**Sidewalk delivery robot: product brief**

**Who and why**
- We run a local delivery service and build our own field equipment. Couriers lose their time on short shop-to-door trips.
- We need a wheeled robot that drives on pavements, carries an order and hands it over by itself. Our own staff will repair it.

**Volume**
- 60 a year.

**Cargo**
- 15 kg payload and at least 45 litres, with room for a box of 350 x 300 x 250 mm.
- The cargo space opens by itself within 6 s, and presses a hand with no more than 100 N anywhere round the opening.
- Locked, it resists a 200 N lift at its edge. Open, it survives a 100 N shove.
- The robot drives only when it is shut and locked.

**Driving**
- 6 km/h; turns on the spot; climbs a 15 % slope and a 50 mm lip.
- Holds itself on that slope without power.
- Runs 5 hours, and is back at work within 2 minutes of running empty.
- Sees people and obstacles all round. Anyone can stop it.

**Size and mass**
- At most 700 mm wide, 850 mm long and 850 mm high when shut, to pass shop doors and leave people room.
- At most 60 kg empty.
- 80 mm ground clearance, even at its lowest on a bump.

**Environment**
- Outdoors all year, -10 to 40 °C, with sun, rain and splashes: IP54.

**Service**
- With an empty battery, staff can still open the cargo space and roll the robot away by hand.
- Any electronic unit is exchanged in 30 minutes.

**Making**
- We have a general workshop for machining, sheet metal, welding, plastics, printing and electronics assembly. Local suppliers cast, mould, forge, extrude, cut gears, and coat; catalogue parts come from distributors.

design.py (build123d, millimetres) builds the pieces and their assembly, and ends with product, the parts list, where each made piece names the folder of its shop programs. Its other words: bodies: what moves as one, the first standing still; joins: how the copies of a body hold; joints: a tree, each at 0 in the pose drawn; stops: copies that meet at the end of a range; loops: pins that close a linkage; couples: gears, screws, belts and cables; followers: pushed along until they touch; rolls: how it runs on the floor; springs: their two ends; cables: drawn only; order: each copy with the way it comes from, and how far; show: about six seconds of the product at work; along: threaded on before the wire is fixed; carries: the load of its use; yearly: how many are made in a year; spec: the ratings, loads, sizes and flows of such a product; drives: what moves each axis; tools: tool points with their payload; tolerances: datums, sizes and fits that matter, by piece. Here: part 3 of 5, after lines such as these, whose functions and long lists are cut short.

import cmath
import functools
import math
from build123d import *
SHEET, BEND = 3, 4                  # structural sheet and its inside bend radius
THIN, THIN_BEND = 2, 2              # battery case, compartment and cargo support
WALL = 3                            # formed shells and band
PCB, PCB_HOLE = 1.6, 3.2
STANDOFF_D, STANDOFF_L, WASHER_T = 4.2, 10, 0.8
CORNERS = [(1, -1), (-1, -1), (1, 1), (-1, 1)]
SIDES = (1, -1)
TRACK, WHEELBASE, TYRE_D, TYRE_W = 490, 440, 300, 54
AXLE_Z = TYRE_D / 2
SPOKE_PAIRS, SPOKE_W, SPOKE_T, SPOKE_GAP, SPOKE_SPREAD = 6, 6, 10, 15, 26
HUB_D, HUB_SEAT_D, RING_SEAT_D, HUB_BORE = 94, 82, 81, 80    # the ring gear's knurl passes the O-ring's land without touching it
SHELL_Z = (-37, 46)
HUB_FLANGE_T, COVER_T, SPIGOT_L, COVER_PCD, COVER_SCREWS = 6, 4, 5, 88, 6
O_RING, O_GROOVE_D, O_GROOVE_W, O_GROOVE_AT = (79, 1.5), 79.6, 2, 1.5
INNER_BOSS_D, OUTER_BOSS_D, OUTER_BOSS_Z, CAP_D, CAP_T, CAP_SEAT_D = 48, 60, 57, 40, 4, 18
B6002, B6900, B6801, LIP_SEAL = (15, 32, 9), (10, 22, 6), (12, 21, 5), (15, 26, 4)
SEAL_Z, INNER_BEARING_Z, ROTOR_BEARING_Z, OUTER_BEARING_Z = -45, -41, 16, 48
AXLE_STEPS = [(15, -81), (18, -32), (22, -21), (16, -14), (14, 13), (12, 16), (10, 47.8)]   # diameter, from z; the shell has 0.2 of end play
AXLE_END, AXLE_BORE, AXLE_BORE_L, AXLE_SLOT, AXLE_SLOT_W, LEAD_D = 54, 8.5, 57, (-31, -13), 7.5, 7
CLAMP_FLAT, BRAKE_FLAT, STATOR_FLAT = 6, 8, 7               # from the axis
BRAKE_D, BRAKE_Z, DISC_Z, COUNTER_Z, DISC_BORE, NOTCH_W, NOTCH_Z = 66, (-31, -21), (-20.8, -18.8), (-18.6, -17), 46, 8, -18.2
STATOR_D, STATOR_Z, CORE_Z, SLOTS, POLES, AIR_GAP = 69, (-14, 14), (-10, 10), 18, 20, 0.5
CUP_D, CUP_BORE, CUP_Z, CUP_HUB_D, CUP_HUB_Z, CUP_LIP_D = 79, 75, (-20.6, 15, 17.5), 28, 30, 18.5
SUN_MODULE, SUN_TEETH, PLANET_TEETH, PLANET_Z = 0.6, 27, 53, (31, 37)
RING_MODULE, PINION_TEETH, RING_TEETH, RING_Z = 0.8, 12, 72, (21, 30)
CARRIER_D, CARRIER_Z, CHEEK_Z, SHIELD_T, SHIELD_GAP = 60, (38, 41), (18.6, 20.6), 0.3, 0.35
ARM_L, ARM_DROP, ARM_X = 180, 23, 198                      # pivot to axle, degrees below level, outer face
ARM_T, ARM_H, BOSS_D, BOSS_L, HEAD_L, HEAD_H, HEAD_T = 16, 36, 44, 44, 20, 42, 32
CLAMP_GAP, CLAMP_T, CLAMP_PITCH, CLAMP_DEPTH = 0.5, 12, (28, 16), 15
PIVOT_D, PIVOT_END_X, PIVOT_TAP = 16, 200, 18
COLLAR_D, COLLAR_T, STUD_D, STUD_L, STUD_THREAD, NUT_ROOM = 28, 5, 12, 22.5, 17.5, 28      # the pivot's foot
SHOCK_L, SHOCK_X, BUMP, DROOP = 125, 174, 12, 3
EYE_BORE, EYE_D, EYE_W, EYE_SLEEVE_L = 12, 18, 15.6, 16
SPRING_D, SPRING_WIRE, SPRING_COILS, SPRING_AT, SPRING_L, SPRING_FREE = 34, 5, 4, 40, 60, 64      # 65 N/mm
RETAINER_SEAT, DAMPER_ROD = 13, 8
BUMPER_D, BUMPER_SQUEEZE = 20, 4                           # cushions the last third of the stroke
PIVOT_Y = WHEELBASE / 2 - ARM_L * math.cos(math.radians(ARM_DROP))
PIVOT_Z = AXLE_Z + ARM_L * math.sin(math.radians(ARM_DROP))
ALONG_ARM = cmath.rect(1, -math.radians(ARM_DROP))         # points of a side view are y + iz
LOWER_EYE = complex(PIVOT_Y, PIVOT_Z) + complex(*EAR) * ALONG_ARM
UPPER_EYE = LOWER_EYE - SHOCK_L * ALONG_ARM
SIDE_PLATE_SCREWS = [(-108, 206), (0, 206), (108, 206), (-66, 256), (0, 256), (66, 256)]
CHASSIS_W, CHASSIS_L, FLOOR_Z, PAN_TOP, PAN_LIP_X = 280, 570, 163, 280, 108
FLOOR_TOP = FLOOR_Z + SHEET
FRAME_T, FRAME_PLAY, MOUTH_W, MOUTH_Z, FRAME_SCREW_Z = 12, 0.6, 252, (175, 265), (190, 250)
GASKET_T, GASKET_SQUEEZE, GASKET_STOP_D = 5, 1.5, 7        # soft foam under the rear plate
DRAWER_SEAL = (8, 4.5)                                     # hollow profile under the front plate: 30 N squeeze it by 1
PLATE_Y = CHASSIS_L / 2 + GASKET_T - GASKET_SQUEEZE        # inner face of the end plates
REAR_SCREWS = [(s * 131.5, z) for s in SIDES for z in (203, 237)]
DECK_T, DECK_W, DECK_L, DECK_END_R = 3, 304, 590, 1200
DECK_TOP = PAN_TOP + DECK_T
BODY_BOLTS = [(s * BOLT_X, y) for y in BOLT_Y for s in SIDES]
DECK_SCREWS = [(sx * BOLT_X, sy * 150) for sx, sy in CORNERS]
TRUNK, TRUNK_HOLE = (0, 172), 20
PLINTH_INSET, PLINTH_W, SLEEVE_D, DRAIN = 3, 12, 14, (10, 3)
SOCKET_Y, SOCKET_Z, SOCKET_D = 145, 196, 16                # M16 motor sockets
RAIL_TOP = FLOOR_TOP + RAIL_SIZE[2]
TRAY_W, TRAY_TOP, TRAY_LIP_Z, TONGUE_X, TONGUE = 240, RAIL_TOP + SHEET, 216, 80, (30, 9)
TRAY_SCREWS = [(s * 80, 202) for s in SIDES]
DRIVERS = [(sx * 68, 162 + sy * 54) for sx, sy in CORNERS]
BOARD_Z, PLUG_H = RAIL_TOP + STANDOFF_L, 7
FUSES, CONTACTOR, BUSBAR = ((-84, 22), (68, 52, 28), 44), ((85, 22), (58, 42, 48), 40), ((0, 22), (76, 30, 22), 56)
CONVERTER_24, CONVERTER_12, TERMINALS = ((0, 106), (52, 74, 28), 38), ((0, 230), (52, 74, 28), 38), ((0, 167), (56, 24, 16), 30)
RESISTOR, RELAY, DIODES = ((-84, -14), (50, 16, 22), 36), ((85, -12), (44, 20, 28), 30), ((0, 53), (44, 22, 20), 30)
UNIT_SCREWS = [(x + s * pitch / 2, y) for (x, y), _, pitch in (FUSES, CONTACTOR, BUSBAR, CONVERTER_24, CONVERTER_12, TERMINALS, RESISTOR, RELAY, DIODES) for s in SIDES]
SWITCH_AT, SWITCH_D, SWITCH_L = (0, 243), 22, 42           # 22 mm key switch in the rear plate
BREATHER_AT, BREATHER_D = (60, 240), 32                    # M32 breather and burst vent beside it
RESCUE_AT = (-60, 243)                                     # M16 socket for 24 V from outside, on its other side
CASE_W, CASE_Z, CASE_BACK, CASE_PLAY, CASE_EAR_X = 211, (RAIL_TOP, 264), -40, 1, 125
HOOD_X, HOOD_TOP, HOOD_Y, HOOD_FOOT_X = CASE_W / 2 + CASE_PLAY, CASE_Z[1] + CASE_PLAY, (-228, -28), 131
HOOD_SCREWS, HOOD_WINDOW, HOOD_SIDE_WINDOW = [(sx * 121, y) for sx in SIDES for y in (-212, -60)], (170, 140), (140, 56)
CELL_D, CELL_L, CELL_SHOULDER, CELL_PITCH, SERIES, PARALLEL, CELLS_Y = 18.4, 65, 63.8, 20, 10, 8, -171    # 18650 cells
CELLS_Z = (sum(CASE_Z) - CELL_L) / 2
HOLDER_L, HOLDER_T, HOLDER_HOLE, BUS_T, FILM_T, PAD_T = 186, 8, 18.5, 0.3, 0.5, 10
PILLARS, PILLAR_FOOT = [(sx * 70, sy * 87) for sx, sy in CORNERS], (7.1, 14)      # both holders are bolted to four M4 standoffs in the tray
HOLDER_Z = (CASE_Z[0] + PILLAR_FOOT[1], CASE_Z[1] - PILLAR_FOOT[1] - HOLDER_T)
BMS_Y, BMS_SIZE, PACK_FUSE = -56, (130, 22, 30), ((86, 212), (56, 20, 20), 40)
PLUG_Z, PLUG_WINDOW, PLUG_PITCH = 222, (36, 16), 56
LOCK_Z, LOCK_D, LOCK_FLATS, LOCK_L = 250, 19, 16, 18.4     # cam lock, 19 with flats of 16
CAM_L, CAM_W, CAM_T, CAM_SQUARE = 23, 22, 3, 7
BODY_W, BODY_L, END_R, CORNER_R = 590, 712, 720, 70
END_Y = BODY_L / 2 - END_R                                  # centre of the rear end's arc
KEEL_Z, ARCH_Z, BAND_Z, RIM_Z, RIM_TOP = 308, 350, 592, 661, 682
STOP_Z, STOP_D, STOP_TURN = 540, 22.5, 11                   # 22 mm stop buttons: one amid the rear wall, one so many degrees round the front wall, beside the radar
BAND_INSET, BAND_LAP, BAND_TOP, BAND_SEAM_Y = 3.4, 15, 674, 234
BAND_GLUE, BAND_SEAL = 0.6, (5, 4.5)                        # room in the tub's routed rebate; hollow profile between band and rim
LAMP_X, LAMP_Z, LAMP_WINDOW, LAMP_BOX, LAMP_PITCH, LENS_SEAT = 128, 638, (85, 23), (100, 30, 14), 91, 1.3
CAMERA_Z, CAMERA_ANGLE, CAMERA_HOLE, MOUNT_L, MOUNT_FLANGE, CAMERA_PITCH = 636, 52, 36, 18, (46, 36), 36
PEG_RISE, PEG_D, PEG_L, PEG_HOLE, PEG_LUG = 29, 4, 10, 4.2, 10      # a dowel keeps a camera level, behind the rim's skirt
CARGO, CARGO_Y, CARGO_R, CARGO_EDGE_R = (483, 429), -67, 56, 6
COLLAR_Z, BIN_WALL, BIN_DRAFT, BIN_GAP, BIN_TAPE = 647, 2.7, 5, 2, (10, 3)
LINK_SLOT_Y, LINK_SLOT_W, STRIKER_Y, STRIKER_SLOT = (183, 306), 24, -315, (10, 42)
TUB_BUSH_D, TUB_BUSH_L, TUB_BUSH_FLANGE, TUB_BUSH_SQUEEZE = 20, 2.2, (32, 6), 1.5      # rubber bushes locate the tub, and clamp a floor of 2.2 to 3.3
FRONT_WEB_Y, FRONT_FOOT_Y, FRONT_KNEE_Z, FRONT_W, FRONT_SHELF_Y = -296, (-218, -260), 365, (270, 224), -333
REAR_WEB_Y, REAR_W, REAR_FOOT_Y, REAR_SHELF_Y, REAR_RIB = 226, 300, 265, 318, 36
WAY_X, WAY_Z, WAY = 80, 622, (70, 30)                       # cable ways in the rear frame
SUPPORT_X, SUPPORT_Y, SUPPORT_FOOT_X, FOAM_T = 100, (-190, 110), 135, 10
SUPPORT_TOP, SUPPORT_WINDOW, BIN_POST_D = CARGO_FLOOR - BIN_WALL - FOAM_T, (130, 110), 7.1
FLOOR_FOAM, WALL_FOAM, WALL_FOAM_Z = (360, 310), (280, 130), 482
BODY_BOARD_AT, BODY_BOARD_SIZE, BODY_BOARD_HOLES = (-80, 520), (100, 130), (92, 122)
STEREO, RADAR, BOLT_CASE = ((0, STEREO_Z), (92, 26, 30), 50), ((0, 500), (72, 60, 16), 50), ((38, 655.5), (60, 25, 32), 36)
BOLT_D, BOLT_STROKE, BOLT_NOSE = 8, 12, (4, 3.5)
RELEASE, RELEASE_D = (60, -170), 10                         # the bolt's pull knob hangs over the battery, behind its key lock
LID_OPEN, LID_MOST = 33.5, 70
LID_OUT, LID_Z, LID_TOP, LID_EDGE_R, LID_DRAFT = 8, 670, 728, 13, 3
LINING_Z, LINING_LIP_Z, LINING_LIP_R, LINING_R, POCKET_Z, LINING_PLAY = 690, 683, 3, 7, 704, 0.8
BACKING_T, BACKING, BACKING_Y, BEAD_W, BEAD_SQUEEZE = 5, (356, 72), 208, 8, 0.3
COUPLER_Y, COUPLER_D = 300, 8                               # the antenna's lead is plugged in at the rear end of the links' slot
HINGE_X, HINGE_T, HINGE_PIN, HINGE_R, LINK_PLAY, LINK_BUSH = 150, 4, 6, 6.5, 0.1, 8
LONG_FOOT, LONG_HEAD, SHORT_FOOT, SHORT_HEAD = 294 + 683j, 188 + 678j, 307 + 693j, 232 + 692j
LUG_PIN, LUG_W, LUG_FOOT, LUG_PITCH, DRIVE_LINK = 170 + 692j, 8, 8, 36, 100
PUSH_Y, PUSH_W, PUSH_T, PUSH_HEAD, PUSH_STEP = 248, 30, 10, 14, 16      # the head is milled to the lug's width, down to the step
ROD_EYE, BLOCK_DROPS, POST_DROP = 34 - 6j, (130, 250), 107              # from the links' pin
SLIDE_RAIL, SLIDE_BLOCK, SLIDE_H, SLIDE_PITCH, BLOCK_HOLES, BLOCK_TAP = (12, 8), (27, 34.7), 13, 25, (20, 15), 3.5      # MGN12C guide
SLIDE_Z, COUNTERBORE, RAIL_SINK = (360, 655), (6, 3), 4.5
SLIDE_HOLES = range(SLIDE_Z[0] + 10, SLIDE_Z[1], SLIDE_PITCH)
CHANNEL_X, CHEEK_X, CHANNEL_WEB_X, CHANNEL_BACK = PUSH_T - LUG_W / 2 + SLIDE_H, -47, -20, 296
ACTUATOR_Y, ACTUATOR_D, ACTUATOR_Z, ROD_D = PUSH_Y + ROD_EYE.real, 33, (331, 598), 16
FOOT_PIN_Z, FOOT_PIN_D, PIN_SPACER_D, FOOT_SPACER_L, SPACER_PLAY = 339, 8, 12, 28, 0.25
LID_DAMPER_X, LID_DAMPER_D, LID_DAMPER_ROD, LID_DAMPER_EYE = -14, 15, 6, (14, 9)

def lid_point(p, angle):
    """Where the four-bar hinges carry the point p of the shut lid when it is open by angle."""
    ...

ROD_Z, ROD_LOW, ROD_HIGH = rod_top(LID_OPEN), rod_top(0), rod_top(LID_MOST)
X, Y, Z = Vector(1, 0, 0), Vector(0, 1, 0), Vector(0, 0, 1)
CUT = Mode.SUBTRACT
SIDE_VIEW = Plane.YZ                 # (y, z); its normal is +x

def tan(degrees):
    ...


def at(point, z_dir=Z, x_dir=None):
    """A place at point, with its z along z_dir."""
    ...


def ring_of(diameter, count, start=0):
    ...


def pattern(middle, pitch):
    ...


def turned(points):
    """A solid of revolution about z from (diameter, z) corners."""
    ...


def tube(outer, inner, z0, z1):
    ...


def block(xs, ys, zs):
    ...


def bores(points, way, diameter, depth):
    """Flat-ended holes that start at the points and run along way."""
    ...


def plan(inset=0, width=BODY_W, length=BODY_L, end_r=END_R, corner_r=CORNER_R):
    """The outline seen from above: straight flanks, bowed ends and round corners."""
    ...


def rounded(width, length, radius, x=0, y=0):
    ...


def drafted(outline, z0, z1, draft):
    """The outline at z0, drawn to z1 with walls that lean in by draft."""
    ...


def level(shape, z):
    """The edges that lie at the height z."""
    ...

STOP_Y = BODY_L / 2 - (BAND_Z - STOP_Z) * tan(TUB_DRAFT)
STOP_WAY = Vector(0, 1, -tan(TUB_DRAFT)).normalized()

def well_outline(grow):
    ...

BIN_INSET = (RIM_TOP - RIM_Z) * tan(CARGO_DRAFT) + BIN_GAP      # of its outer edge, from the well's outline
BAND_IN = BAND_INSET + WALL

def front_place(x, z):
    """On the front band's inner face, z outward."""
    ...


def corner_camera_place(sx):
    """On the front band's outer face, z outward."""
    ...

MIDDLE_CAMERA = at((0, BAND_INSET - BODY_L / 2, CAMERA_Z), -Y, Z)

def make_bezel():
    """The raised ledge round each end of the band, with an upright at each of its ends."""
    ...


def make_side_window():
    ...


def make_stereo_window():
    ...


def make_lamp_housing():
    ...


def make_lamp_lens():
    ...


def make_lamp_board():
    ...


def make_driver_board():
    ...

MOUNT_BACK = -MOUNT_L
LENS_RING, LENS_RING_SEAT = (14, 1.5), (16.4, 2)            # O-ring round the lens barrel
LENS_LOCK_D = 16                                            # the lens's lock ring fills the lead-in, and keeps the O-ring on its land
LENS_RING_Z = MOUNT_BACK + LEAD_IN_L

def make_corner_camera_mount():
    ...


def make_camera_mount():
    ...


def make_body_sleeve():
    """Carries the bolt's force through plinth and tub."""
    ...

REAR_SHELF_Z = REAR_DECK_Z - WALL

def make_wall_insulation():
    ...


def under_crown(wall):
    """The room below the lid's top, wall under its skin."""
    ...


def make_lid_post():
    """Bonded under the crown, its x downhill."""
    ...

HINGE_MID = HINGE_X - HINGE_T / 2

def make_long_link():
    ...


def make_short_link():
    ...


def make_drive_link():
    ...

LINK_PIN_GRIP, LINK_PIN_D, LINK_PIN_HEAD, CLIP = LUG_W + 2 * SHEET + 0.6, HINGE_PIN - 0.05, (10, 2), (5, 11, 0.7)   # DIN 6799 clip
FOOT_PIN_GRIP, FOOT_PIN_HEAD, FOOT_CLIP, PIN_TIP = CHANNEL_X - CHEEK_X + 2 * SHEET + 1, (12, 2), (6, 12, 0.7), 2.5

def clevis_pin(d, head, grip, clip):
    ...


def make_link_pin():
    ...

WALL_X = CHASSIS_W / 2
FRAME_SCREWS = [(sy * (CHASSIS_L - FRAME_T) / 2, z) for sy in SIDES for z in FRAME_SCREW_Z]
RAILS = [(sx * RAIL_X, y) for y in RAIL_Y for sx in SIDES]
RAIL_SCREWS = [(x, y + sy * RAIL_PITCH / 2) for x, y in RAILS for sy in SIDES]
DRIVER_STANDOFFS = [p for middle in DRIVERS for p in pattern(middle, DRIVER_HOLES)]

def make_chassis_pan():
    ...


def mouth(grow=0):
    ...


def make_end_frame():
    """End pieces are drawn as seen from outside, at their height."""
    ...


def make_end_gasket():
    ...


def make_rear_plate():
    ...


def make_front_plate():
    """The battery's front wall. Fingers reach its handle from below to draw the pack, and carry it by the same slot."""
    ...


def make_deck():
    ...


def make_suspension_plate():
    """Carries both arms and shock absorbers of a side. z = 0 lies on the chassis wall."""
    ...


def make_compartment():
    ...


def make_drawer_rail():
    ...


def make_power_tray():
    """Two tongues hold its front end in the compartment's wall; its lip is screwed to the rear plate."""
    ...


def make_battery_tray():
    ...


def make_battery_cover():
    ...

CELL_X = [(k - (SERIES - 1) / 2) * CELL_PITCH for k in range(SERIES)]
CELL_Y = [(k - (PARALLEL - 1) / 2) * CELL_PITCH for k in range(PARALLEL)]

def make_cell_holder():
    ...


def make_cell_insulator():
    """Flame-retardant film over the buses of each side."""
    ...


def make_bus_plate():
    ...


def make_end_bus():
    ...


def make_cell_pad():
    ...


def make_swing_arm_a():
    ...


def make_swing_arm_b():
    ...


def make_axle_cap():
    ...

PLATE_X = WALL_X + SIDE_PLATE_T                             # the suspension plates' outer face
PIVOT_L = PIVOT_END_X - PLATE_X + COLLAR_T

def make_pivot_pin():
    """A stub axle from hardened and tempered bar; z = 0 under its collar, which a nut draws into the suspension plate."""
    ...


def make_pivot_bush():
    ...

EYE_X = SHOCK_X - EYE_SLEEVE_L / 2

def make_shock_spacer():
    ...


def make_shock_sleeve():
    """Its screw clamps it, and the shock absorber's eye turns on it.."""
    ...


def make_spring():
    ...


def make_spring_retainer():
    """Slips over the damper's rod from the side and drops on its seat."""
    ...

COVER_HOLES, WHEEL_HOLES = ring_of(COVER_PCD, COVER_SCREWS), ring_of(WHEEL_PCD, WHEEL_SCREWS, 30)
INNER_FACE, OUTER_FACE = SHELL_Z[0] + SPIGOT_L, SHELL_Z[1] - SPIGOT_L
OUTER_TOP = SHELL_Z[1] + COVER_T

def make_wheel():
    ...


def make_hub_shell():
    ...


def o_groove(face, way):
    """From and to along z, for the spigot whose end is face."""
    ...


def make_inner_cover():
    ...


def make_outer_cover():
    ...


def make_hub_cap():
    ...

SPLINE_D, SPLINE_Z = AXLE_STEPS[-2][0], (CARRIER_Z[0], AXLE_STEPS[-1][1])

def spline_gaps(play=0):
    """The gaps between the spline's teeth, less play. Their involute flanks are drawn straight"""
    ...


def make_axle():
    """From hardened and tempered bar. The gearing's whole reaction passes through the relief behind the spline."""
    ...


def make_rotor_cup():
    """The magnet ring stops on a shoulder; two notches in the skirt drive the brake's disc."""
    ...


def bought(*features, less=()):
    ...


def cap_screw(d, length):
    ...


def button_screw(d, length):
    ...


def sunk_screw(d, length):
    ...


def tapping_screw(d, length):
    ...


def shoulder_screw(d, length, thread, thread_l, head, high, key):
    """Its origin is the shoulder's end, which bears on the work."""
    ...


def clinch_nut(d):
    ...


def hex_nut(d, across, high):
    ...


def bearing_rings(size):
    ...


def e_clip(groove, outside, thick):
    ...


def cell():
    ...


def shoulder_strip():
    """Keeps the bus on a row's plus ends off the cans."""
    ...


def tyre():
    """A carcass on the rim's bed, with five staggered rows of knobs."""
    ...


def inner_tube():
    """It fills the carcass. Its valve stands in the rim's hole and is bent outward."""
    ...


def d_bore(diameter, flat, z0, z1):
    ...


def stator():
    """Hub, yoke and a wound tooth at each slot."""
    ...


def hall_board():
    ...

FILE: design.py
def magnet_ring():
    gap = block((0, CUP_BORE / 2 - 0.5), (-0.6, 0.6), CORE_Z)
    return bought(tube(CUP_BORE - 0.1, STATOR_D + 2 * AIR_GAP, *CORE_Z), less=[Rot(0, 0, k * 360 / POLES) * Pos(5, 0, 0) * gap & tube(CUP_BORE - 1, 60, *CORE_Z) for k in range(POLES)])


def sun_gear():
    seat, pitch = ROTOR_BEARING_Z + 2 * B6801[2] + 0.3, SUN_MODULE * SUN_TEETH
    return bought(turned([(12.5, seat), (B6801[1] + 0.03, seat), (B6801[1] + 0.03, CUP_HUB_Z), (pitch, CUP_HUB_Z), (pitch, PLANET_Z[1] + 0.3), (12.5, PLANET_Z[1] + 0.3)]))


def ring_gear():
    """A web joins its teeth to its knurled rim. Its grease shield runs over the rotor's hub to the sun."""
    pitch, brim, hat = RING_MODULE * RING_TEETH, CARRIER_D + 3, CUP_HUB_D + 1
    low, high = CUP_Z[2] + SHIELD_GAP, CUP_HUB_Z + SHIELD_GAP
    return bought(tube(RING_SEAT_D + 0.06, pitch, *RING_Z), tube(brim, brim - 2 * SHIELD_T, low, RING_Z[0]), tube(brim, hat, low, low + SHIELD_T),
                  tube(hat + 2 * SHIELD_T, hat, low, high + SHIELD_T), tube(hat, CUP_LIP_D, high, high + SHIELD_T), less=[tube(RING_SEAT_D - 5, pitch + 8, RING_Z[0] + 3, RING_Z[1])])


def planet_carrier():
    """A cage that holds each planet's pin at both ends."""
    orbit, hub_end = SUN_MODULE * (SUN_TEETH + PLANET_TEETH), OUTER_BEARING_Z - 0.3
    rods = lambda places, d, z0, z1: bores([(x, y, z0) for x, y in places], Z, d, z1 - z0)
    planets, pillars, cage = ring_of(orbit, 3), ring_of(orbit - 5, 3, 60), (CHEEK_Z[1], CARRIER_Z[0])
    bore = Pos(0, 0, CARRIER_Z[0]) * (Circle(SPLINE_D / 2 + 0.03) - spline_gaps(0.02))
    return bought(*rods(planets, SUN_MODULE * PLANET_TEETH - 0.6, *PLANET_Z), *rods(planets, RING_MODULE * PINION_TEETH - 0.6, *cage), *rods(pillars, 8, *cage),
                  tube(CARRIER_D, CUP_HUB_D + 6, *CHEEK_Z), *rods([(0, 0)], CARRIER_D, *CARRIER_Z), *rods([(0, 0)], 18, CARRIER_Z[1], hub_end), less=[extrude(bore, hub_end - CARRIER_Z[0])])


def brake_magnet():
    """With its armature and, on a sleeve through the disc, the counter plate against which its springs clamp the disc."""
    return bought(tube(BRAKE_D, 10, *BRAKE_Z), tube(DISC_BORE - 2, DISC_BORE - 6, BRAKE_Z[1], COUNTER_Z[0]), tube(BRAKE_D, DISC_BORE - 6, *COUNTER_Z),
                  less=[d_bore(AXLE_STEPS[1][0] + 0.06, BRAKE_FLAT + 0.03, *BRAKE_Z), turned([(0, -25), (18, -25), (28, BRAKE_Z[1]), (0, BRAKE_Z[1])]) & block((0, 20), (-4, 4), BRAKE_Z)])


def brake_disc():
    lugs = tube(CUP_D - 0.4, BRAKE_D - 2, *DISC_Z) & block((-CUP_D, CUP_D), (0.1 - NOTCH_W / 2, NOTCH_W / 2 - 0.1), DISC_Z)
    return bought(tube(CUP_BORE - 0.2, DISC_BORE, *DISC_Z), *lugs.solids())


def eye(z):
    return Solid.make_cylinder(EYE_D / 2, EYE_W, Plane(origin=(-EYE_W / 2, 0, z), z_dir=X)), Solid.make_cylinder(EYE_BORE / 2, EYE_W, Plane(origin=(-EYE_W / 2, 0, z), z_dir=X))


PISTON_Z, DAMPER_END = (58, 63), 72


def damper_body():
    ring, hole = eye(0)
    return bought(ring, turned([(0, 6.5), (12, 6.5), (12, 12), (22, 16), (22, SPRING_AT - 6), (SPRING_D + 2, SPRING_AT - 6), (SPRING_D + 2, SPRING_AT), (22, SPRING_AT), (22, DAMPER_END), (0, DAMPER_END)]),
                  less=[hole, *bores([(0, 0, PISTON_Z[0] - BUMP)], Z, 16, PISTON_Z[1] - PISTON_Z[0] + BUMP + DROOP), *bores([(0, 0, PISTON_Z[0])], Z, DAMPER_ROD + 0.1, 20)])


def damper_rod():
    ring, hole = eye(SHOCK_L)
    seat = SPRING_AT + SPRING_L
    return bought(ring, turned([(0, PISTON_Z[0]), (15.9, PISTON_Z[0]), (15.9, PISTON_Z[1]), (DAMPER_ROD, PISTON_Z[1]), (DAMPER_ROD, seat), (RETAINER_SEAT, seat), (RETAINER_SEAT, seat + SHEET),
                                (20, seat + SHEET), (20, seat + 7), (12, seat + 11), (12, SHOCK_L - 6.5), (0, SHOCK_L - 6.5)]),
                  block((0, 9), (-DAMPER_ROD / 2, DAMPER_ROD / 2), (seat, seat + SHEET)), less=[hole])      # a key for the retainer's slot


UNIT_TAP, GUIDE_L, NUT_L, STROKE = 6, 10, 10, ROD_HIGH - ROD_LOW
ROD_FOOT = ACTUATOR_Z[1] - GUIDE_L - NUT_L - ROD_HIGH - ROD_EYE.imag      # from the rod's pin
FOOT_HALF = CHANNEL_X - 2 * SPACER_PLAY


def actuator_case():
    """In the robot's heights, about its rod."""
    (z0, z1), across = ACTUATOR_Z, (-FOOT_HALF, 0, FOOT_PIN_Z)
    return bought(*bores([(0, 0, z0)], Z, ACTUATOR_D, z1 - z0), *bores([across], X, PIN_SPACER_D + 2, 2 * FOOT_HALF),
                  less=[*bores([(0, 0, z1 - GUIDE_L - NUT_L)], -Z, 26, STROKE + NUT_L), *bores([(0, 0, z1 - GUIDE_L)], -Z, 22, NUT_L), *bores([(0, 0, z1)], -Z, ROD_D + 0.1, GUIDE_L),
                        *bores([across], X, FOOT_PIN_D, 2 * FOOT_HALF)])


def actuator_nut():
    """About the rod's pin. The rod slides on its stem; the spindle inside is left out"""
    face = ROD_FOOT - 0.05
    return bought(turned([(0, ROD_FOOT - NUT_L), (25.8, ROD_FOOT - NUT_L), (25.8, face), (11.9, face), (11.9, ROD_FOOT + STROKE + 15), (0, ROD_FOOT + STROKE + 15)]))


def actuator_rod():
    """About its pin."""
    gap = LUG_W / 2 + 0.2
    fork = extrude(SIDE_VIEW * rounded(13, 30, 6, y=-8.5), gap + SHEET, both=True, mode=Mode.PRIVATE)
    return bought(fork, turned([(0, ROD_FOOT), (21.8, ROD_FOOT), (21.8, ROD_FOOT + NUT_L), (ROD_D, ROD_FOOT + NUT_L), (ROD_D, -14), (0, -14)]),
                  less=[*bores([(-LUG_W, 0, 0)], X, HINGE_PIN, 2 * LUG_W), block((-gap, gap), (-ROD_D, ROD_D), (-10, 10)), *bores([(0, 0, ROD_FOOT)], Z, 12, STROKE + 17)])


LID_DAMPER_L = ROD_LOW - POST_DROP - FOOT_PIN_Z             # between its eyes, with the lid shut
LID_PISTON = (LID_DAMPER_L - 20, 6)                         # its underside below the upper eye, and its height


def lid_damper_eye(d):
    outside, width = LID_DAMPER_EYE
    return bores([(-width / 2, 0, 0)], X, d or outside, width)


def lid_damper_body():
    """About its eye."""
    end = LID_DAMPER_L - 12
    return bought(*lid_damper_eye(0), turned([(0, 5), (7, 5), (7, 9), (LID_DAMPER_D, 12), (LID_DAMPER_D, end), (0, end)]),
                  less=[*lid_damper_eye(FOOT_PIN_D + 0.1), *bores([(0, 0, LID_DAMPER_L - LID_PISTON[0] - 2)], Z, 13, STROKE + LID_PISTON[1] + 4), *bores([(0, 0, end)], -Z, LID_DAMPER_ROD + 0.1, 20)])


def lid_damper_rod():
    """About its eye."""
    low, high = -LID_PISTON[0], LID_PISTON[1] - LID_PISTON[0]
    return bought(*lid_damper_eye(0), turned([(0, low), (12.9, low), (12.9, high), (LID_DAMPER_ROD, high), (LID_DAMPER_ROD, -5), (0, -5)]), less=lid_damper_eye(FOOT_PIN_D + 0.1))

def pin_spacer(length):
    return bought(tube(PIN_SPACER_D, FOOT_PIN_D + 0.2, 0, length))


def slide_rail():
    """x is the robot's height. The actuator's rod ends the blocks' way."""
    width, high = SLIDE_RAIL
    tops = [(x, 0, high) for x in SLIDE_HOLES]
    return bought(block(SLIDE_Z, (-width / 2, width / 2), (0, high)),
                  less=[*bores(tops, -Z, 3.5, high), *bores(tops, -Z, COUNTERBORE[0], RAIL_SINK), *(block(SLIDE_Z, (s * (width / 2 - 1), s * width), (4.5, 6.5)) for s in SIDES)])


def slide_block():
    (width, high), half, ends = SLIDE_RAIL, SLIDE_BLOCK[0] / 2, (-SLIDE_BLOCK[1] / 2, SLIDE_BLOCK[1] / 2)
    saddle = block(ends, (-half, half), (3, SLIDE_H)) - block(ends, (-width / 2 - 0.05, width / 2 + 0.05), (0, high + 0.5))
    return bought(saddle, *(block(ends, (s * (width / 2 - 0.9), s * width), (4.55, 6.45)) for s in SIDES),
                  less=bores([(x, y, SLIDE_H) for y, x in pattern((0, 0), BLOCK_HOLES)], -Z, 3, BLOCK_TAP))


def bin_tape():
    """Round the bin's edge; the rim's collar squeezes it."""
    band = lambda grow: drafted(well_outline(grow - BIN_INSET), RIM_Z, RIM_Z - BIN_TAPE[0], BIN_DRAFT)
    return bought(band(BIN_TAPE[1]), less=[band(0)])


def hollow_seal(outline, size):
    """A ring of hollow D profile whose flat back lies on z = 0. outline gives its plan at any inset from its outer edge."""
    width, height = size
    with BuildPart() as part:
        for skin, mode in ((0, Mode.ADD), (1, CUT)):
            ring = extrude(Pos(0, 0, skin) * (outline(skin) - outline(width - skin)), height - 2 * skin, mode=Mode.PRIVATE).solid()
            add(ring.fillet(0.4 * width - skin, level(ring, height - skin)), mode=mode)
    return part.part


def unit_case(unit, *details, less=(), high=None):
    """A bought unit that stands on z = 0, with two tapped holes."""
    _, (width, length, height), pitch = unit
    return bought(extrude(rounded(width, length, 3), high or height, mode=Mode.PRIVATE), *details, less=[*less, *bores([(sx * pitch / 2, 0, 0) for sx in SIDES], Z, 4, UNIT_TAP)])


def finned(unit, base):
    width, length, height = unit[1]
    return unit_case(unit, *(block((x - 1, x + 1), (4 - length / 2, length / 2 - 4), (base, height)) for x in range(-width // 2 + 7, width // 2 - 4, 7)), high=base)


def with_studs(unit, xs, d=7):
    height = unit[1][2]
    return unit_case(unit, *bores([(x, 0, height - 7) for x in xs], Z, d, 7), high=height - 7)


BOLT_OUT = FRONT_WEB_Y - STRIKER_Y
BUS_STUDS, FUSE_STUDS, FUSE_WAYS, FUSE_OUT_Y, FUSE_FEED = (-27, -9, 9, 27), (-15, 15), (-26, -14, -2, 10), 21, (26, 13)
SMALL_STUDS, POLE_STUDS = (-14, 0, 14), [(k - 3.5) * 6.5 for k in range(8)]


def fuse_block():
    """Two rows of blade fuses, each row with a feed of its own."""
    top = FUSES[1][2] - 7
    return unit_case(FUSES, *(block((x - 2, x + 2), (s * 4, s * 15), (top, top + 6)) for x in FUSE_WAYS for s in SIDES),
                     *bores([(x, s * FUSE_OUT_Y, top) for x in FUSE_WAYS for s in SIDES], Z, 5, 7), *bores([(FUSE_FEED[0], s * FUSE_FEED[1], top) for s in SIDES], Z, 7, 7), high=top)


def bolt_case():
    half = BOLT_CASE[1][0] / 2
    return unit_case(BOLT_CASE, less=[*bores([(-half, 0, BOLT_OUT)], X, BOLT_D + 0.1, 20), *bores([(18 - half, 0, BOLT_OUT)], X, 12, BOLT_STROKE + 8)])


def bolt():
    half = BOLT_CASE[1][0] / 2
    shaft = turned([(0, 0), (BOLT_NOSE[0], 0), (BOLT_D, BOLT_NOSE[1]), (BOLT_D, BOLT_STROKE + 20), (0, BOLT_STROKE + 20)])
    return bought(at((-half - 1, 0, BOLT_OUT), X) * shaft, *bores([(18 + BOLT_STROKE - half, 0, BOLT_OUT)], X, 11.8, 8))


def camera():
    return bought(block((-22, 22), (-13, 13), (MOUNT_BACK - 2, MOUNT_BACK)), block((-13, 13), (-13, 13), (MOUNT_BACK - 14, MOUNT_BACK)),
                  turned([(0, MOUNT_BACK), (LENS_LOCK_D, MOUNT_BACK), (LENS_LOCK_D, LENS_RING_Z), (LENS_RING[0], LENS_RING_Z), (LENS_RING[0], -3), (9, -2), (0, -1.5)]),
                  less=bores([(sx * CAMERA_PITCH / 2, 0, MOUNT_BACK) for sx in SIDES], -Z, 3.2, 2))


LOCK_RING, SOCKET_RING, STOP_RING, BREATHER_RING, RELEASE_RING, FACE_SQUEEZE = (20, 1), (17, 1), (24, 1.5), (34, 1.5), (12, 1.5), 0.25      # O-rings under the flanges of panel parts


def face_groove(ring):
    bore, cord = ring
    return tube(bore + 2.5 * cord, bore - 0.3 * cord, 0, cord * (1 - FACE_SQUEEZE))


def o_ring_of(ring):
    bore, cord = ring
    return bought(Solid.make_torus((bore + cord) / 2, cord / 2))


def in_groove(ring):
    return lift(ring[1] * (1 - FACE_SQUEEZE) / 2)


def motor_socket():
    return bought(turned([(0, -12), (11, -12), (11, -10), (SOCKET_D, -10), (SOCKET_D, 0), (21, 0), (21, 3), (13, 3), (13, 11), (0, 11)]), less=[block((5.5, 7), (-1, 1), (3, 11)), face_groove(SOCKET_RING)])


PLUG_OUTLET, COAX_OUTLET, COUPLER_L = (22, 14), (14, 9), 15


def antenna_socket():
    return bought(turned([(0, -COUPLER_L), (5, -COUPLER_L), (5, -10), (COUPLER_D, -10), (COUPLER_D, 0), (11, 0), (11, 2), (6, 2), (6, 8), (0, 8)]), less=[block((2, 3), (-0.6, 0.6), (2, 8))])


def antenna_plug():
    return bought(turned([(0, 8), (6, 8), (6, 2), (9, 2), (9, 12), (7, 13), (0, 13)]), block((2.1, 3.2), (-0.5, 0.5), (2, 8)), *bores([(3.5, 0, COAX_OUTLET[1])], X, 5, COAX_OUTLET[0] - 3.5))


def motor_plug():
    return bought(turned([(0, 11), (13, 11), (13, 3), (18, 3), (18, 12), (15, 13), (15, 20), (12, 21), (0, 21)]), block((5.6, 7), (-0.9, 0.9), (3, 11)), *bores([(7, 0, PLUG_OUTLET[1])], X, 11, PLUG_OUTLET[0] - 7))


def battery_connector(nose, pins):
    """Flange behind z = 0, nose through the wall; pins out of the nose, or bores into it."""
    poles = [(x, 0, nose) for x in (-11, 0, 11)]
    return bought(extrude(rounded(PLUG_PITCH + 12, 22, 4), -5, mode=Mode.PRIVATE), extrude(Pos(0, 0, -12) * rounded(*PLUG_WINDOW, 2), nose + 12, mode=Mode.PRIVATE),
                  *(bores(poles, Z, 5, 10) if pins else []), less=[*bores([(sx * PLUG_PITCH / 2, 0, 0) for sx in SIDES], -Z, 4, 5), *([] if pins else bores(poles, -Z, 5.1, 11))])


def lock_body():
    """The plug's lug runs in a quarter groove."""
    quarter = block((-7.5, 1), (-1, 7.5), (-8, -5)) & tube(15, 10, -8, -5)
    return bought(tube(LOCK_D, 11, -LOCK_L, 0) & block((-LOCK_FLATS / 2, LOCK_FLATS / 2), (-LOCK_D, LOCK_D), (-LOCK_L, 0)), turned([(15, 0), (24, 0), (24, 1.2), (20, 2.5), (15, 2.5)]),
                  less=[quarter, face_groove(LOCK_RING)])


def lock_plug():
    end = -LOCK_L - 0.2
    return bought(turned([(0, end), (10.9, end), (10.9, 0.1), (14.8, 0.1), (14.8, 2.5), (0, 2.5)]), block((-1, 1), (0, 7), (-7.8, -5.2)),
                  block((-CAM_SQUARE / 2, CAM_SQUARE / 2), (-CAM_SQUARE / 2, CAM_SQUARE / 2), (end - CAM_T, end)), less=[block((-0.8, 0.8), (-4, 4), (-3, 2.5)), *bores([(0, 0, end - CAM_T)], Z, 4, 7)])


def stop_button():
    return bought(turned([(0, -38), (19, -38), (19, -14), (22, -14), (22, 0), (29, 0), (29, 6), (18, 6), (18, 12), (40, 12), (40, 18), (30, 22), (0, 24)]), less=[face_groove(STOP_RING)])


def key_switch():
    """Its plug turns with the key; that is left out"""
    return bought(turned([(0, -SWITCH_L), (19, -SWITCH_L), (19, -14), (SWITCH_D, -14), (SWITCH_D, 0), (29, 0), (29, 2), (24, 4), (0, 4)]),
                  less=[face_groove(STOP_RING), block((-0.8, 0.8), (-4, 4), (-3, 4))])


def breather():
    """Air passes from its bore through a membrane, and out under its cap."""
    return bought(turned([(26, -10), (BREATHER_D, -10), (BREATHER_D, 0), (40, 0), (40, 9), (36, 11), (0, 11), (0, 9), (26, 9)]), *bores([(0, 0, 2)], Z, 27, 0.5),
                  less=[face_groove(BREATHER_RING), *(hole for way in ring_of(2, 8) for hole in bores([Vector(way) * 12 + Z * 6], way, 5, 10))])


def release_knob():
    """The cable's sealed bulkhead fitting, with the knob pushed home; the knob's stroke is left out"""
    return bought(turned([(0, -18), (6, -18), (6, -12), (RELEASE_D, -12), (RELEASE_D, 0), (18, 0), (18, 2), (7, 2), (7, 8), (22, 9), (22, 12), (0, 12)]), less=[face_groove(RELEASE_RING)])


TRUNK_LEAD_D, TRUNK_WAYS = (2.5, 4, 5, 4, 2.5), [*pattern((0, 0), (7, 7)), (0, 0)]


def grommet():
    """It grips and seals each lead of the trunk in a hole of its own."""
    return bought(turned([(0, -2), (TRUNK_HOLE, -2), (TRUNK_HOLE + 2, 0), (TRUNK_HOLE, 0), (TRUNK_HOLE, DECK_T), (TRUNK_HOLE + 4, DECK_T), (TRUNK_HOLE + 4, DECK_T + 2), (0, DECK_T + 2)]),
                  less=[bores([(x, y, -2)], Z, d, DECK_T + 4)[0] for (x, y), d in zip(TRUNK_WAYS, TRUNK_LEAD_D)])


def edge_grommet():
    """Lines a cable way; z = 0 is the sheet's middle."""
    with BuildPart() as part:
        for grow, half, mode in ((4, SHEET / 2 + 1, Mode.ADD), (4, SHEET / 2, CUT), (0, SHEET / 2, Mode.ADD), (-2.4, SHEET, CUT)):
            with BuildSketch():
                SlotOverall(WAY[0] + grow, WAY[1] + grow)
            extrude(amount=half, both=True, mode=mode)
    return part.part


def edge_bead():
    """Adhesive between the lining's edge and the lid's skirt, drawn as far into both as the formed walls may stray."""
    z = LINING_Z + WALL - BEAD_SQUEEZE
    inset = WALL - LID_OUT + (z - LID_Z) * tan(LID_DRAFT) - BEAD_SQUEEZE
    return bought(drafted(plan(inset), z, z + 2.8, LID_DRAFT), less=[extrude(lift(z) * plan(inset + BEAD_W + 1), WALL, mode=Mode.PRIVATE)])


def backing_bead():
    """Adhesive between the hinges' backing plate and the lid's crown."""
    width, length = BACKING[0] - BEAD_W, BACKING[1] - BEAD_W
    ring = rounded(width, length, 12, y=BACKING_Y) - rounded(width - 2 * BEAD_W, length - 2 * BEAD_W, 4, y=BACKING_Y)
    with BuildPart() as part:
        extrude(lift(POCKET_Z + WALL + BACKING_T) * ring, 12)
        add(under_crown(WALL - BEAD_SQUEEZE), mode=Mode.INTERSECT)
    return part.part


# ================================================================ places
def arm_place(sx, sy):
    """At the pivot on the arm's outer face: x toward the axle, z inboard."""
    return at((sx * ARM_X, sy * PIVOT_Y, PIVOT_Z), -X * sx, along_arm(sy))


def along_arm(sy):
    return Vector(0, sy * ALONG_ARM.real, ALONG_ARM.imag)


def wheel_centre(sx, sy):
    return Vector(sx * TRACK / 2, sy * WHEELBASE / 2, AXLE_Z)


def side_point(x, p, sy=1):
    return Vector(x, sy * p.real, p.imag)


ARMS = [arm_place(*c) for c in CORNERS]
ARMS_A, ARMS_B = ([arm_place(sx, sy) for sx, sy in CORNERS if sx * sy == hand] for hand in (-1, 1))
HUBS = [at(wheel_centre(sx, sy), X * sx, along_arm(sy)) for sx, sy in CORNERS]      # x through the axle's flats
WHEELS = [at(wheel_centre(sx, sy), X * sx, -Z) for sx, sy in CORNERS]
SHOCKS = [at(side_point(sx * SHOCK_X, UPPER_EYE, sy), along_arm(sy), X) for sx, sy in CORNERS]
SOCKETS = [at((sx * WALL_X, sy * SOCKET_Y, SOCKET_Z), X * sx, Y * sy) for sx, sy in CORNERS]
CAPS = [arm * at((ARM_L + CLAMP_FLAT, 0, HEAD_T / 2), X, Y) for arm in ARMS]
LID = Pos(side_point(0, lid_point(0j, LID_OPEN))) * Rot(-LID_OPEN, 0, 0)
ENDS = [Rot(0, 0, 0), Rot(0, 0, 180)]                     # front, rear
LAMPS = [end * front_place(sx * LAMP_X, LAMP_Z) for end in ENDS for sx in SIDES]
CAMERAS = [ENDS[0] * corner_camera_place(1), ENDS[0] * corner_camera_place(-1), ENDS[1] * corner_camera_place(1), ENDS[1] * corner_camera_place(-1), ENDS[1] * MIDDLE_CAMERA,
           *(at((sx * (BODY_W / 2 - BAND_IN), 0, CAMERA_Z), X * sx, Y) for sx in SIDES)]
OPEN_CAMERAS = 5                                           # the last two stand behind the side windows
LOCK = at((0, -PLATE_Y - SHEET, LOCK_Z), -Y)
STOP = at((0, STOP_Y, STOP_Z), STOP_WAY)
STOPS = [STOP, ENDS[1] * Pos(0, END_Y) * Rot(0, 0, -STOP_TURN) * Pos(0, -END_Y) * STOP]      # rear, front
BATTERY_SOCKET, BATTERY_PLUG = at((0, CASE_BACK - THIN, PLUG_Z), Y), at((0, HOOD_Y[1] + THIN, PLUG_Z), -Y)      # the pack has the shrouded contacts
FUSE_HOLDER = at((PACK_FUSE[0][0], CASE_BACK - THIN, PACK_FUSE[0][1]), -Y, Z)
THERMISTOR = Pos(CELL_X[SERIES // 2], CELLS_Y + CELL_Y[-1] + CELL_D / 2 + 2, HOLDER_Z[0] + HOLDER_T)
CELL_ROWS = [Pos(x, CELLS_Y) * (at((0, 0, CELLS_Z + CELL_L), -Z) if k % 2 else Pos(0, 0, CELLS_Z)) for k, x in enumerate(CELL_X)]      # z from minus to plus
KEY_SWITCH, BREATHER, RESCUE = (at((-x, PLATE_Y + SHEET, z), Y) for x, z in (SWITCH_AT, BREATHER_AT, RESCUE_AT))
COUPLER = at((0, COUPLER_Y, REAR_SHELF_Z), Z, -X)
KNOB, SLIDE = at((*RELEASE, PAN_TOP), -Z), at((CHANNEL_X, PUSH_Y, 0), -X, Z)
BODY_BOARD = at((BODY_BOARD_AT[0], REAR_WEB_Y + SHEET - STANDOFF_L, BODY_BOARD_AT[1]), -Y)
DRIVER_BOARDS = [Pos(x, y, BOARD_Z) * Rot(0, 0, 0 if x > 0 else 180) for x, y in DRIVERS]
ROD_PIN, FOOT_PIN, DAMPER_PIN, POST = complex(PUSH_Y, ROD_Z), complex(ACTUATOR_Y, FOOT_PIN_Z), complex(PUSH_Y, FOOT_PIN_Z), complex(PUSH_Y, ROD_Z - POST_DROP)
EYE_FACES = [LID_DAMPER_X + s * LID_DAMPER_EYE[1] / 2 for s in SIDES]
POST_SPACERS = [(-LUG_W / 2 - SPACER_PLAY, 5), (EYE_FACES[1] - SPACER_PLAY, 25)]      # where each begins, and its length
LONG_OPEN, SHORT_OPEN, LUG_OPEN = (lid_point(p, LID_OPEN) for p in (LONG_HEAD, SHORT_HEAD, LUG_PIN))
LONG_X, SHORT_X, DRIVE_X = HINGE_MID + HINGE_T + LINK_PLAY, HINGE_MID - HINGE_T - LINK_PLAY, (LUG_W + SHEET) / 2 + 0.2
PIN_X, FOOT_PIN_X = -LINK_PIN_GRIP / 2, (CHANNEL_X + CHEEK_X - FOOT_PIN_GRIP) / 2
LINK_PINS = [(ROD_PIN, ROD_PIN - LUG_OPEN), (LUG_OPEN, LUG_OPEN - ROD_PIN), (ROD_PIN + ROD_EYE, 1 + 0j)]      # each with the side from which its clip goes on


def end_place(sy, y):
    """On the plane across the front (-1) or rear (1) end, z outward."""
    return at((0, sy * y, 0), Y * sy, -X * sy)


def on_web(unit, y):
    return at((unit[0][0], y, unit[0][1]), -Y)


def link_place(x, foot, head):
    return at(side_point(x, foot), X, side_point(0, head - foot))


def well_wall(out, reach):
    """On the outside of the bin's wall."""
    point = Vector(0, CARGO_Y, WALL_FOAM_Z) + Vector(out) * (reach - BIN_INSET - (RIM_Z - WALL_FOAM_Z) * tan(BIN_DRAFT))
    return at(point, Vector(out) - Z * tan(BIN_DRAFT), Z.cross(Vector(out)))


def lift(z):
    return Pos(0, 0, z)


def hang(z):
    """At z, turned over."""
    return Pos(0, 0, z) * Rot(180, 0, 0)


if __name__ == "__main__":
    m3x6, m4x6, m4x8, m4x10 = button_screw(3, 6), button_screw(4, 6), button_screw(4, 8), button_screw(4, 10)
    m3x10, tapping, nut4, nut5, nut6 = cap_screw(3, 10), tapping_screw(2.9, 9.5), clinch_nut(4), clinch_nut(5), clinch_nut(6)
    wheel_screw, clamp_screw, body_bolt, plate_screw, pivot_screw = cap_screw(4, 16), cap_screw(6, 25), cap_screw(6, 50), button_screw(6, 20), button_screw(8, 16)
    m5x12, m4x12, m4x16, deck_screw, unit_screw, lining_screw = button_screw(5, 12), button_screw(4, 12), button_screw(4, 16), sunk_screw(4, 10), sunk_screw(4, 8), tapping_screw(3.5, 13)
    upper_bolt, lower_bolt, hinge_screw = button_screw(8, 40), button_screw(8, 30), shoulder_screw(HINGE_PIN, HINGE_T + 2 * LINK_PLAY, 4, HINGE_T, 10, 2, 2.5)
    stud_washer, stud_nut, gasket_stop = bought(tube(24, 13, 0, 2.5)), hex_nut(STUD_D, 18, 10.8), bought(tube(GASKET_STOP_D, 4.3, 0, GASKET_T - GASKET_SQUEEZE))
    standoff, pivot_washer, washer4 = bought(tube(STANDOFF_D, 3, 0, STANDOFF_L)), bought(tube(24, 8.4, 0, 2)), bought(tube(9, 4.3, 0, WASHER_T))
    (in6002, out6002), (in6900, out6900), (in6801, out6801) = map(bearing_rings, (B6002, B6900, B6801))
    o_ring, lens_ring, socket_ring = map(o_ring_of, (O_RING, LENS_RING, SOCKET_RING))
    lip_seal = bought(turned([(LIP_SEAL[0], 0), (LIP_SEAL[1] + 0.2, 0), (LIP_SEAL[1] + 0.2, LIP_SEAL[2]), (LIP_SEAL[1] - 3, LIP_SEAL[2]), (LIP_SEAL[1] - 3, 1.5), (18, 1.5), (LIP_SEAL[0], 3)]))
    link_bush = bought(tube(LINK_BUSH + 0.04, HINGE_PIN + 0.02, -HINGE_T / 2, HINGE_T / 2))
    lead_sleeve = bought(turned([(LEAD_D, -2), (12, -2), (12, 0), (AXLE_BORE + 0.08, 0), (AXLE_BORE + 0.08, 40), (LEAD_D, 40)]))
    air_tube, way_grommet, eye_sleeve, stereo_window = inner_tube(), edge_grommet(), make_shock_sleeve(), make_stereo_window()
    end_frame, gasket, rail, driver, side_plate, pivot_pin, bush = make_end_frame(), make_end_gasket(), make_drawer_rail(), make_driver_board(), make_suspension_plate(), make_pivot_pin(), make_pivot_bush()
    arm_a, arm_b, axle_cap, spacer, spring, retainer, damper, piston = make_swing_arm_a(), make_swing_arm_b(), make_axle_cap(), make_shock_spacer(), make_spring(), make_spring_retainer(), damper_body(), damper_rod()
    axle, shell, inner_cover, outer_cover, hub_cap, cup, wheel, tread = make_axle(), make_hub_shell(), make_inner_cover(), make_outer_cover(), make_hub_cap(), make_rotor_cup(), make_wheel(), tyre()
    wound, halls, magnets, sun, ring, carrier, brake, disc = stator(), hall_board(), magnet_ring(), sun_gear(), ring_gear(), planet_carrier(), brake_magnet(), brake_disc()
    socket, socket_nut, plug, converter = motor_socket(), hex_nut(SOCKET_D, 20, 3), motor_plug(), finned(CONVERTER_24, 20)
    cell_18650, holder, bus_plate, end_bus, cell_pad = cell(), make_cell_holder(), make_bus_plate(), make_end_bus(), make_cell_pad()
    sleeve, bezel, window, lamp_housing, lens, lamp_board, mount, imager = make_body_sleeve(), make_bezel(), make_side_window(), make_lamp_housing(), make_lamp_lens(), make_lamp_board(), make_camera_mount(), camera()
    wall_foam, post, long_link, short_link, drive_link, link_pin, clip = make_wall_insulation(), make_lid_post(), make_long_link(), make_short_link(), make_drive_link(), make_link_pin(), e_clip(*CLIP)
    corner_mount, guide_block, nut3, panel_ring, panel_nut = make_corner_camera_mount(), slide_block(), clinch_nut(3), o_ring_of(STOP_RING), hex_nut(SWITCH_D, 27, 5)
    foot_pin, foot_clip, foot_spacer = clevis_pin(FOOT_PIN_D - 0.05, FOOT_PIN_HEAD, FOOT_PIN_GRIP, FOOT_CLIP), e_clip(*FOOT_CLIP), pin_spacer(FOOT_SPACER_L)
    bin_post = bought(tube(BIN_POST_D, 4, 0, THIN + FOAM_T))
    red_button = stop_button()
    bumper = bought(tube(BUMPER_D, DAMPER_ROD + 0.2, DAMPER_END, SPRING_AT + SPRING_L - BUMP + BUMPER_SQUEEZE))
    tub_bush = bought(tube(TUB_BUSH_D, SLEEVE_D, -TUB_BUSH_L, 0), tube(TUB_BUSH_FLANGE[0], SLEEVE_D, 0, TUB_BUSH_FLANGE[1]))
    pillar_foot, pillar, pillar_screw = bought(tube(PILLAR_FOOT[0], 4, 0, PILLAR_FOOT[1])), bought(tube(8, 4.3, HOLDER_T, HOLDER_Z[1] - HOLDER_Z[0])), cap_screw(4, 70)
    insulator, ring_strip, dowel = make_cell_insulator(), shoulder_strip(), bought(Solid.make_cylinder(PEG_D / 2, PEG_L))
    drawer_seal = hollow_seal(lambda inset: mouth(DRAWER_SEAL[0] + 1 - inset), DRAWER_SEAL)
    band_seal = hollow_seal(lambda inset: plan(BAND_INSET + (WALL - BAND_SEAL[0]) / 2 + inset), BAND_SEAL)

    assembly = Compound(children=[
        lift(0) * make_chassis_pan(),  # Chassis pan-1
        *[at((x, y, PAN_TOP - SHEET), -Z) * nut6 for x, y in BODY_BOLTS],  # Body nut
        *[at((x, y, PAN_TOP - SHEET), -Z) * nut4 for x, y in DECK_SCREWS],  # Deck nut
        *[at((sx * (WALL_X - SHEET), y, z), -X * sx) * nut6 for sx in SIDES for y, z in SIDE_PLATE_SCREWS],  # Wall nut
        *[end_place(sy, CHASSIS_L / 2 - FRAME_T) * end_frame for sy in (-1, 1)],  # End frame
        *[at((sx * WALL_X, y, z), X * sx) * m4x10 for sx in SIDES for y, z in FRAME_SCREWS],  # Frame screw
        end_place(-1, CHASSIS_L / 2) * drawer_seal,  # Drawer seal-1
        end_place(1, CHASSIS_L / 2) * gasket,  # End gasket-1
        *[at((x, CHASSIS_L / 2, z), Y) * gasket_stop for x, z in REAR_SCREWS],  # Gasket stop
        end_place(1, PLATE_Y) * make_rear_plate(),  # Rear plate-1
        *[at((x, PLATE_Y + SHEET, z), Y) * m4x12 for x, z in REAR_SCREWS],  # Rear plate screw
        *[Pos(x, y, FLOOR_TOP) * rail for x, y in RAILS],  # Drawer rail
        *[at((x, y, FLOOR_Z), -Z) * m4x12 for x, y in RAIL_SCREWS],  # Rail screw
        lift(0) * make_compartment(),  # Battery compartment-1
        *[Pos(x, y, FLOOR_TOP + THIN) * nut4 for x, y in HOOD_SCREWS],  # Compartment nut
        *[at((x, y, FLOOR_Z), -Z) * m4x8 for x, y in HOOD_SCREWS],  # Compartment screw
        BATTERY_PLUG * battery_connector(7, True),  # Battery plug-1
        *[place * Pos(sx * PLUG_PITCH / 2, 0, THIN) * m4x6 for place in (BATTERY_PLUG, BATTERY_SOCKET) for sx in SIDES],  # Connector screw with thread lock
        lift(0) * make_power_tray(),  # Power tray-1
        *[at((x, PLATE_Y - SHEET, z), -Y) * nut4 for x, z in TRAY_SCREWS],  # Tray nut
        *[at((x, PLATE_Y + SHEET, z), Y) * m4x10 for x, z in TRAY_SCREWS],  # Tray screw
        *[Pos(x, y, RAIL_TOP) * standoff for x, y in DRIVER_STANDOFFS],  # Driver standoff
        *[place * driver for place in DRIVER_BOARDS],  # Motor driver board
        *[Pos(x, y, BOARD_Z + PCB) * m3x6 for x, y in DRIVER_STANDOFFS],  # Driver screw with locking patch
        Pos(*FUSES[0], TRAY_TOP) * fuse_block(),  # Fuse block-1
        Pos(*CONTACTOR[0], TRAY_TOP) * with_studs(CONTACTOR, (-18, 18)),  # Drive contactor-1
        Pos(*BUSBAR[0], TRAY_TOP) * with_studs(BUSBAR, BUS_STUDS),  # Terminal block-1
        Pos(*CONVERTER_24[0], TRAY_TOP) * converter,  # Converter 24 V-1
        Pos(*CONVERTER_12[0], TRAY_TOP) * converter,  # Converter 12 V-1
        Pos(*TERMINALS[0], TRAY_TOP) * with_studs(TERMINALS, POLE_STUDS, 4),  # Control terminal block-1

        Pos(*RESISTOR[0], TRAY_TOP) * with_studs(RESISTOR, SMALL_STUDS[::2], 4),  # Pre-charge resistor-1
        Pos(*RELAY[0], TRAY_TOP) * with_studs(RELAY, SMALL_STUDS, 4),  # Pre-charge relay-1
        Pos(*DIODES[0], TRAY_TOP) * with_studs(DIODES, SMALL_STUDS, 4),  # Diode module-1
        *[at((x, y, RAIL_TOP), -Z) * unit_screw for x, y in UNIT_SCREWS],  # Tray unit screw with thread lock
        KEY_SWITCH * key_switch(),  # Key switch-1
        KEY_SWITCH * in_groove(STOP_RING) * panel_ring,  # Key switch O-ring-1
        KEY_SWITCH * hang(-SHEET) * panel_nut,  # Key switch nut-1
        BREATHER * breather(),  # Breather-1
        BREATHER * in_groove(BREATHER_RING) * o_ring_of(BREATHER_RING),  # Breather O-ring-1
        BREATHER * hang(-SHEET) * hex_nut(BREATHER_D, 36, 5),  # Breather nut-1
        RESCUE * socket,  # Rescue socket-1
        RESCUE * in_groove(SOCKET_RING) * socket_ring,  # Rescue socket O-ring-1
        RESCUE * hang(-SHEET) * socket_nut,  # Rescue socket nut-1
        *[place * socket for place in SOCKETS],  # Motor socket
        *[place * in_groove(SOCKET_RING) * socket_ring for place in SOCKETS],  # Socket O-ring
        *[place * hang(-SHEET) * socket_nut for place in SOCKETS],  # Socket nut
        *[place * plug for place in SOCKETS],  # Motor plug
        lift(PAN_TOP) * make_deck(),  # Deck-1
        *[Pos(x, y, DECK_TOP) * deck_screw for x, y in DECK_SCREWS],  # Deck screw with thread lock
        Pos(*TRUNK, PAN_TOP) * grommet(),  # Grommet-1
        KNOB * release_knob(),  # Release knob-1
        KNOB * in_groove(RELEASE_RING) * o_ring_of(RELEASE_RING),  # Release knob O-ring-1
        KNOB * hang(-DECK_T) * hex_nut(RELEASE_D, 16, 5),  # Release knob nut-1

        *[at((sx * WALL_X, 0, 0), X * sx, Y * sx) * side_plate for sx in SIDES],  # Suspension plate
        *[at((sx * PLATE_X, y, z), X * sx) * plate_screw for sx in SIDES for y, z in SIDE_PLATE_SCREWS],  # Suspension plate screw with thread lock
        *[at((sx * (PIVOT_END_X - PIVOT_L), sy * PIVOT_Y, PIVOT_Z), X * sx) * pivot_pin for sx, sy in CORNERS],  # Pivot pin
        *[at((sx * WALL_X, sy * PIVOT_Y, PIVOT_Z), -X * sx) * stud_washer for sx, sy in CORNERS],  # Pivot nut washer
        *[at((sx * (WALL_X - 2.5), sy * PIVOT_Y, PIVOT_Z), -X * sx) * stud_nut for sx, sy in CORNERS],  # Pivot nut with thread lock
        *[place * arm_a for place in ARMS_A],  # Swing arm A
        *[place * arm_b for place in ARMS_B],  # Swing arm B
        *[arm * end * bush for arm in ARMS for end in (lift(0), hang(BOSS_L))],  # Pivot bush
        *[arm * hang(ARM_X - PIVOT_END_X) * pivot_washer for arm in ARMS],  # Pivot washer
        *[arm * hang(ARM_X - PIVOT_END_X - 2) * pivot_screw for arm in ARMS],  # Pivot screw with thread lock
        *[place * axle_cap for place in CAPS],  # Axle cap
        *[place * Pos(x, y, CLAMP_T) * clamp_screw for place in CAPS for x, y in pattern((0, 0), CLAMP_PITCH)],  # Axle cap screw with thread lock
        *[place * damper for place in SHOCKS],  # Damper body
        *[place * piston for place in SHOCKS],  # Damper rod
        *[place * bumper for place in SHOCKS],  # Bump rubber
        *[place * lift(SPRING_AT) * spring for place in SHOCKS],  # Spring
        *[place * lift(SPRING_AT + SPRING_L) * retainer for place in SHOCKS],  # Spring retainer
        *[at(side_point(sx * PLATE_X, UPPER_EYE, sy), X * sx) * spacer for sx, sy in CORNERS],  # Shock spacer
        *[at(side_point(sx * EYE_X, p, sy), X * sx) * eye_sleeve for p in (UPPER_EYE, LOWER_EYE) for sx, sy in CORNERS],  # Shock sleeve
        *[at(side_point(sx * (EYE_X + EYE_SLEEVE_L), UPPER_EYE, sy), X * sx) * upper_bolt for sx, sy in CORNERS],  # Upper shock screw with thread lock
        *[at(side_point(sx * EYE_X, LOWER_EYE, sy), -X * sx) * lower_bolt for sx, sy in CORNERS],  # Lower shock screw with thread lock

        *[hub * axle for hub in HUBS],  # Axle
        *[hub * lift(AXLE_STEPS[0][1]) * lead_sleeve for hub in HUBS],  # Lead grommet
        *[hub * wound for hub in HUBS],  # Motor stator
        *[hub * halls for hub in HUBS],  # Hall encoder board
        *[hub * magnets for hub in HUBS],  # Motor rotor
        *[hub * cup for hub in HUBS],  # Rotor cup
        *[hub * lift(ROTOR_BEARING_Z + k * B6801[2]) * in6801 for hub in HUBS for k in (0, 1)],  # Rotor bearing inner ring
        *[hub * lift(ROTOR_BEARING_Z + k * B6801[2]) * out6801 for hub in HUBS for k in (0, 1)],  # Rotor bearing outer ring
        *[hub * sun for hub in HUBS],  # Sun gear
        *[hub * carrier for hub in HUBS],  # Planet carrier
        *[hub * ring for hub in HUBS],  # Ring gear
        *[hub * brake for hub in HUBS],  # Brake magnet
        *[hub * disc for hub in HUBS],  # Brake disc
        *[hub * lift(INNER_BEARING_Z) * in6002 for hub in HUBS],  # Inner bearing inner ring
        *[hub * lift(INNER_BEARING_Z) * out6002 for hub in HUBS],  # Inner bearing outer ring
        *[hub * lift(OUTER_BEARING_Z) * in6900 for hub in HUBS],  # Outer bearing inner ring
        *[hub * lift(OUTER_BEARING_Z) * out6900 for hub in HUBS],  # Outer bearing outer ring
        *[hub * lift(SEAL_Z) * lip_seal for hub in HUBS],  # Shaft seal
        *[hub * shell for hub in WHEELS],  # Hub shell
        *[hub * inner_cover for hub in WHEELS],  # Inner hub cover
        *[hub * outer_cover for hub in WHEELS],  # Outer hub cover
        *[hub * lift(sum(o_groove(*end)) / 2) * o_ring for hub in WHEELS for end in ((INNER_FACE, -1), (OUTER_FACE, 1))],  # Hub O-ring
        *[hub * Pos(x, y) * hang(SHELL_Z[0] - COVER_T) * m3x10 for hub in WHEELS for x, y in COVER_HOLES],  # Inner cover screw with thread lock
        *[hub * Pos(x, y, OUTER_TOP) * m3x10 for hub in WHEELS for x, y in COVER_HOLES],  # Outer cover screw with thread lock
        *[hub * lift(OUTER_BOSS_Z) * hub_cap for hub in WHEELS],  # Hub cap
        *[hub * wheel for hub in WHEELS],  # Wheel
        *[hub * Pos(x, y, SPOKE_T / 2) * wheel_screw for hub in WHEELS for x, y in WHEEL_HOLES],  # Wheel screw with thread lock
        *[hub * tread for hub in WHEELS],  # Tyre
        *[hub * air_tube for hub in WHEELS],  # Inner tube

        lift(0) * make_battery_tray(),  # Battery tray-1
        lift(0) * make_battery_cover(),  # Battery cover-1
        end_place(-1, PLATE_Y) * make_front_plate(),  # Front plate-1
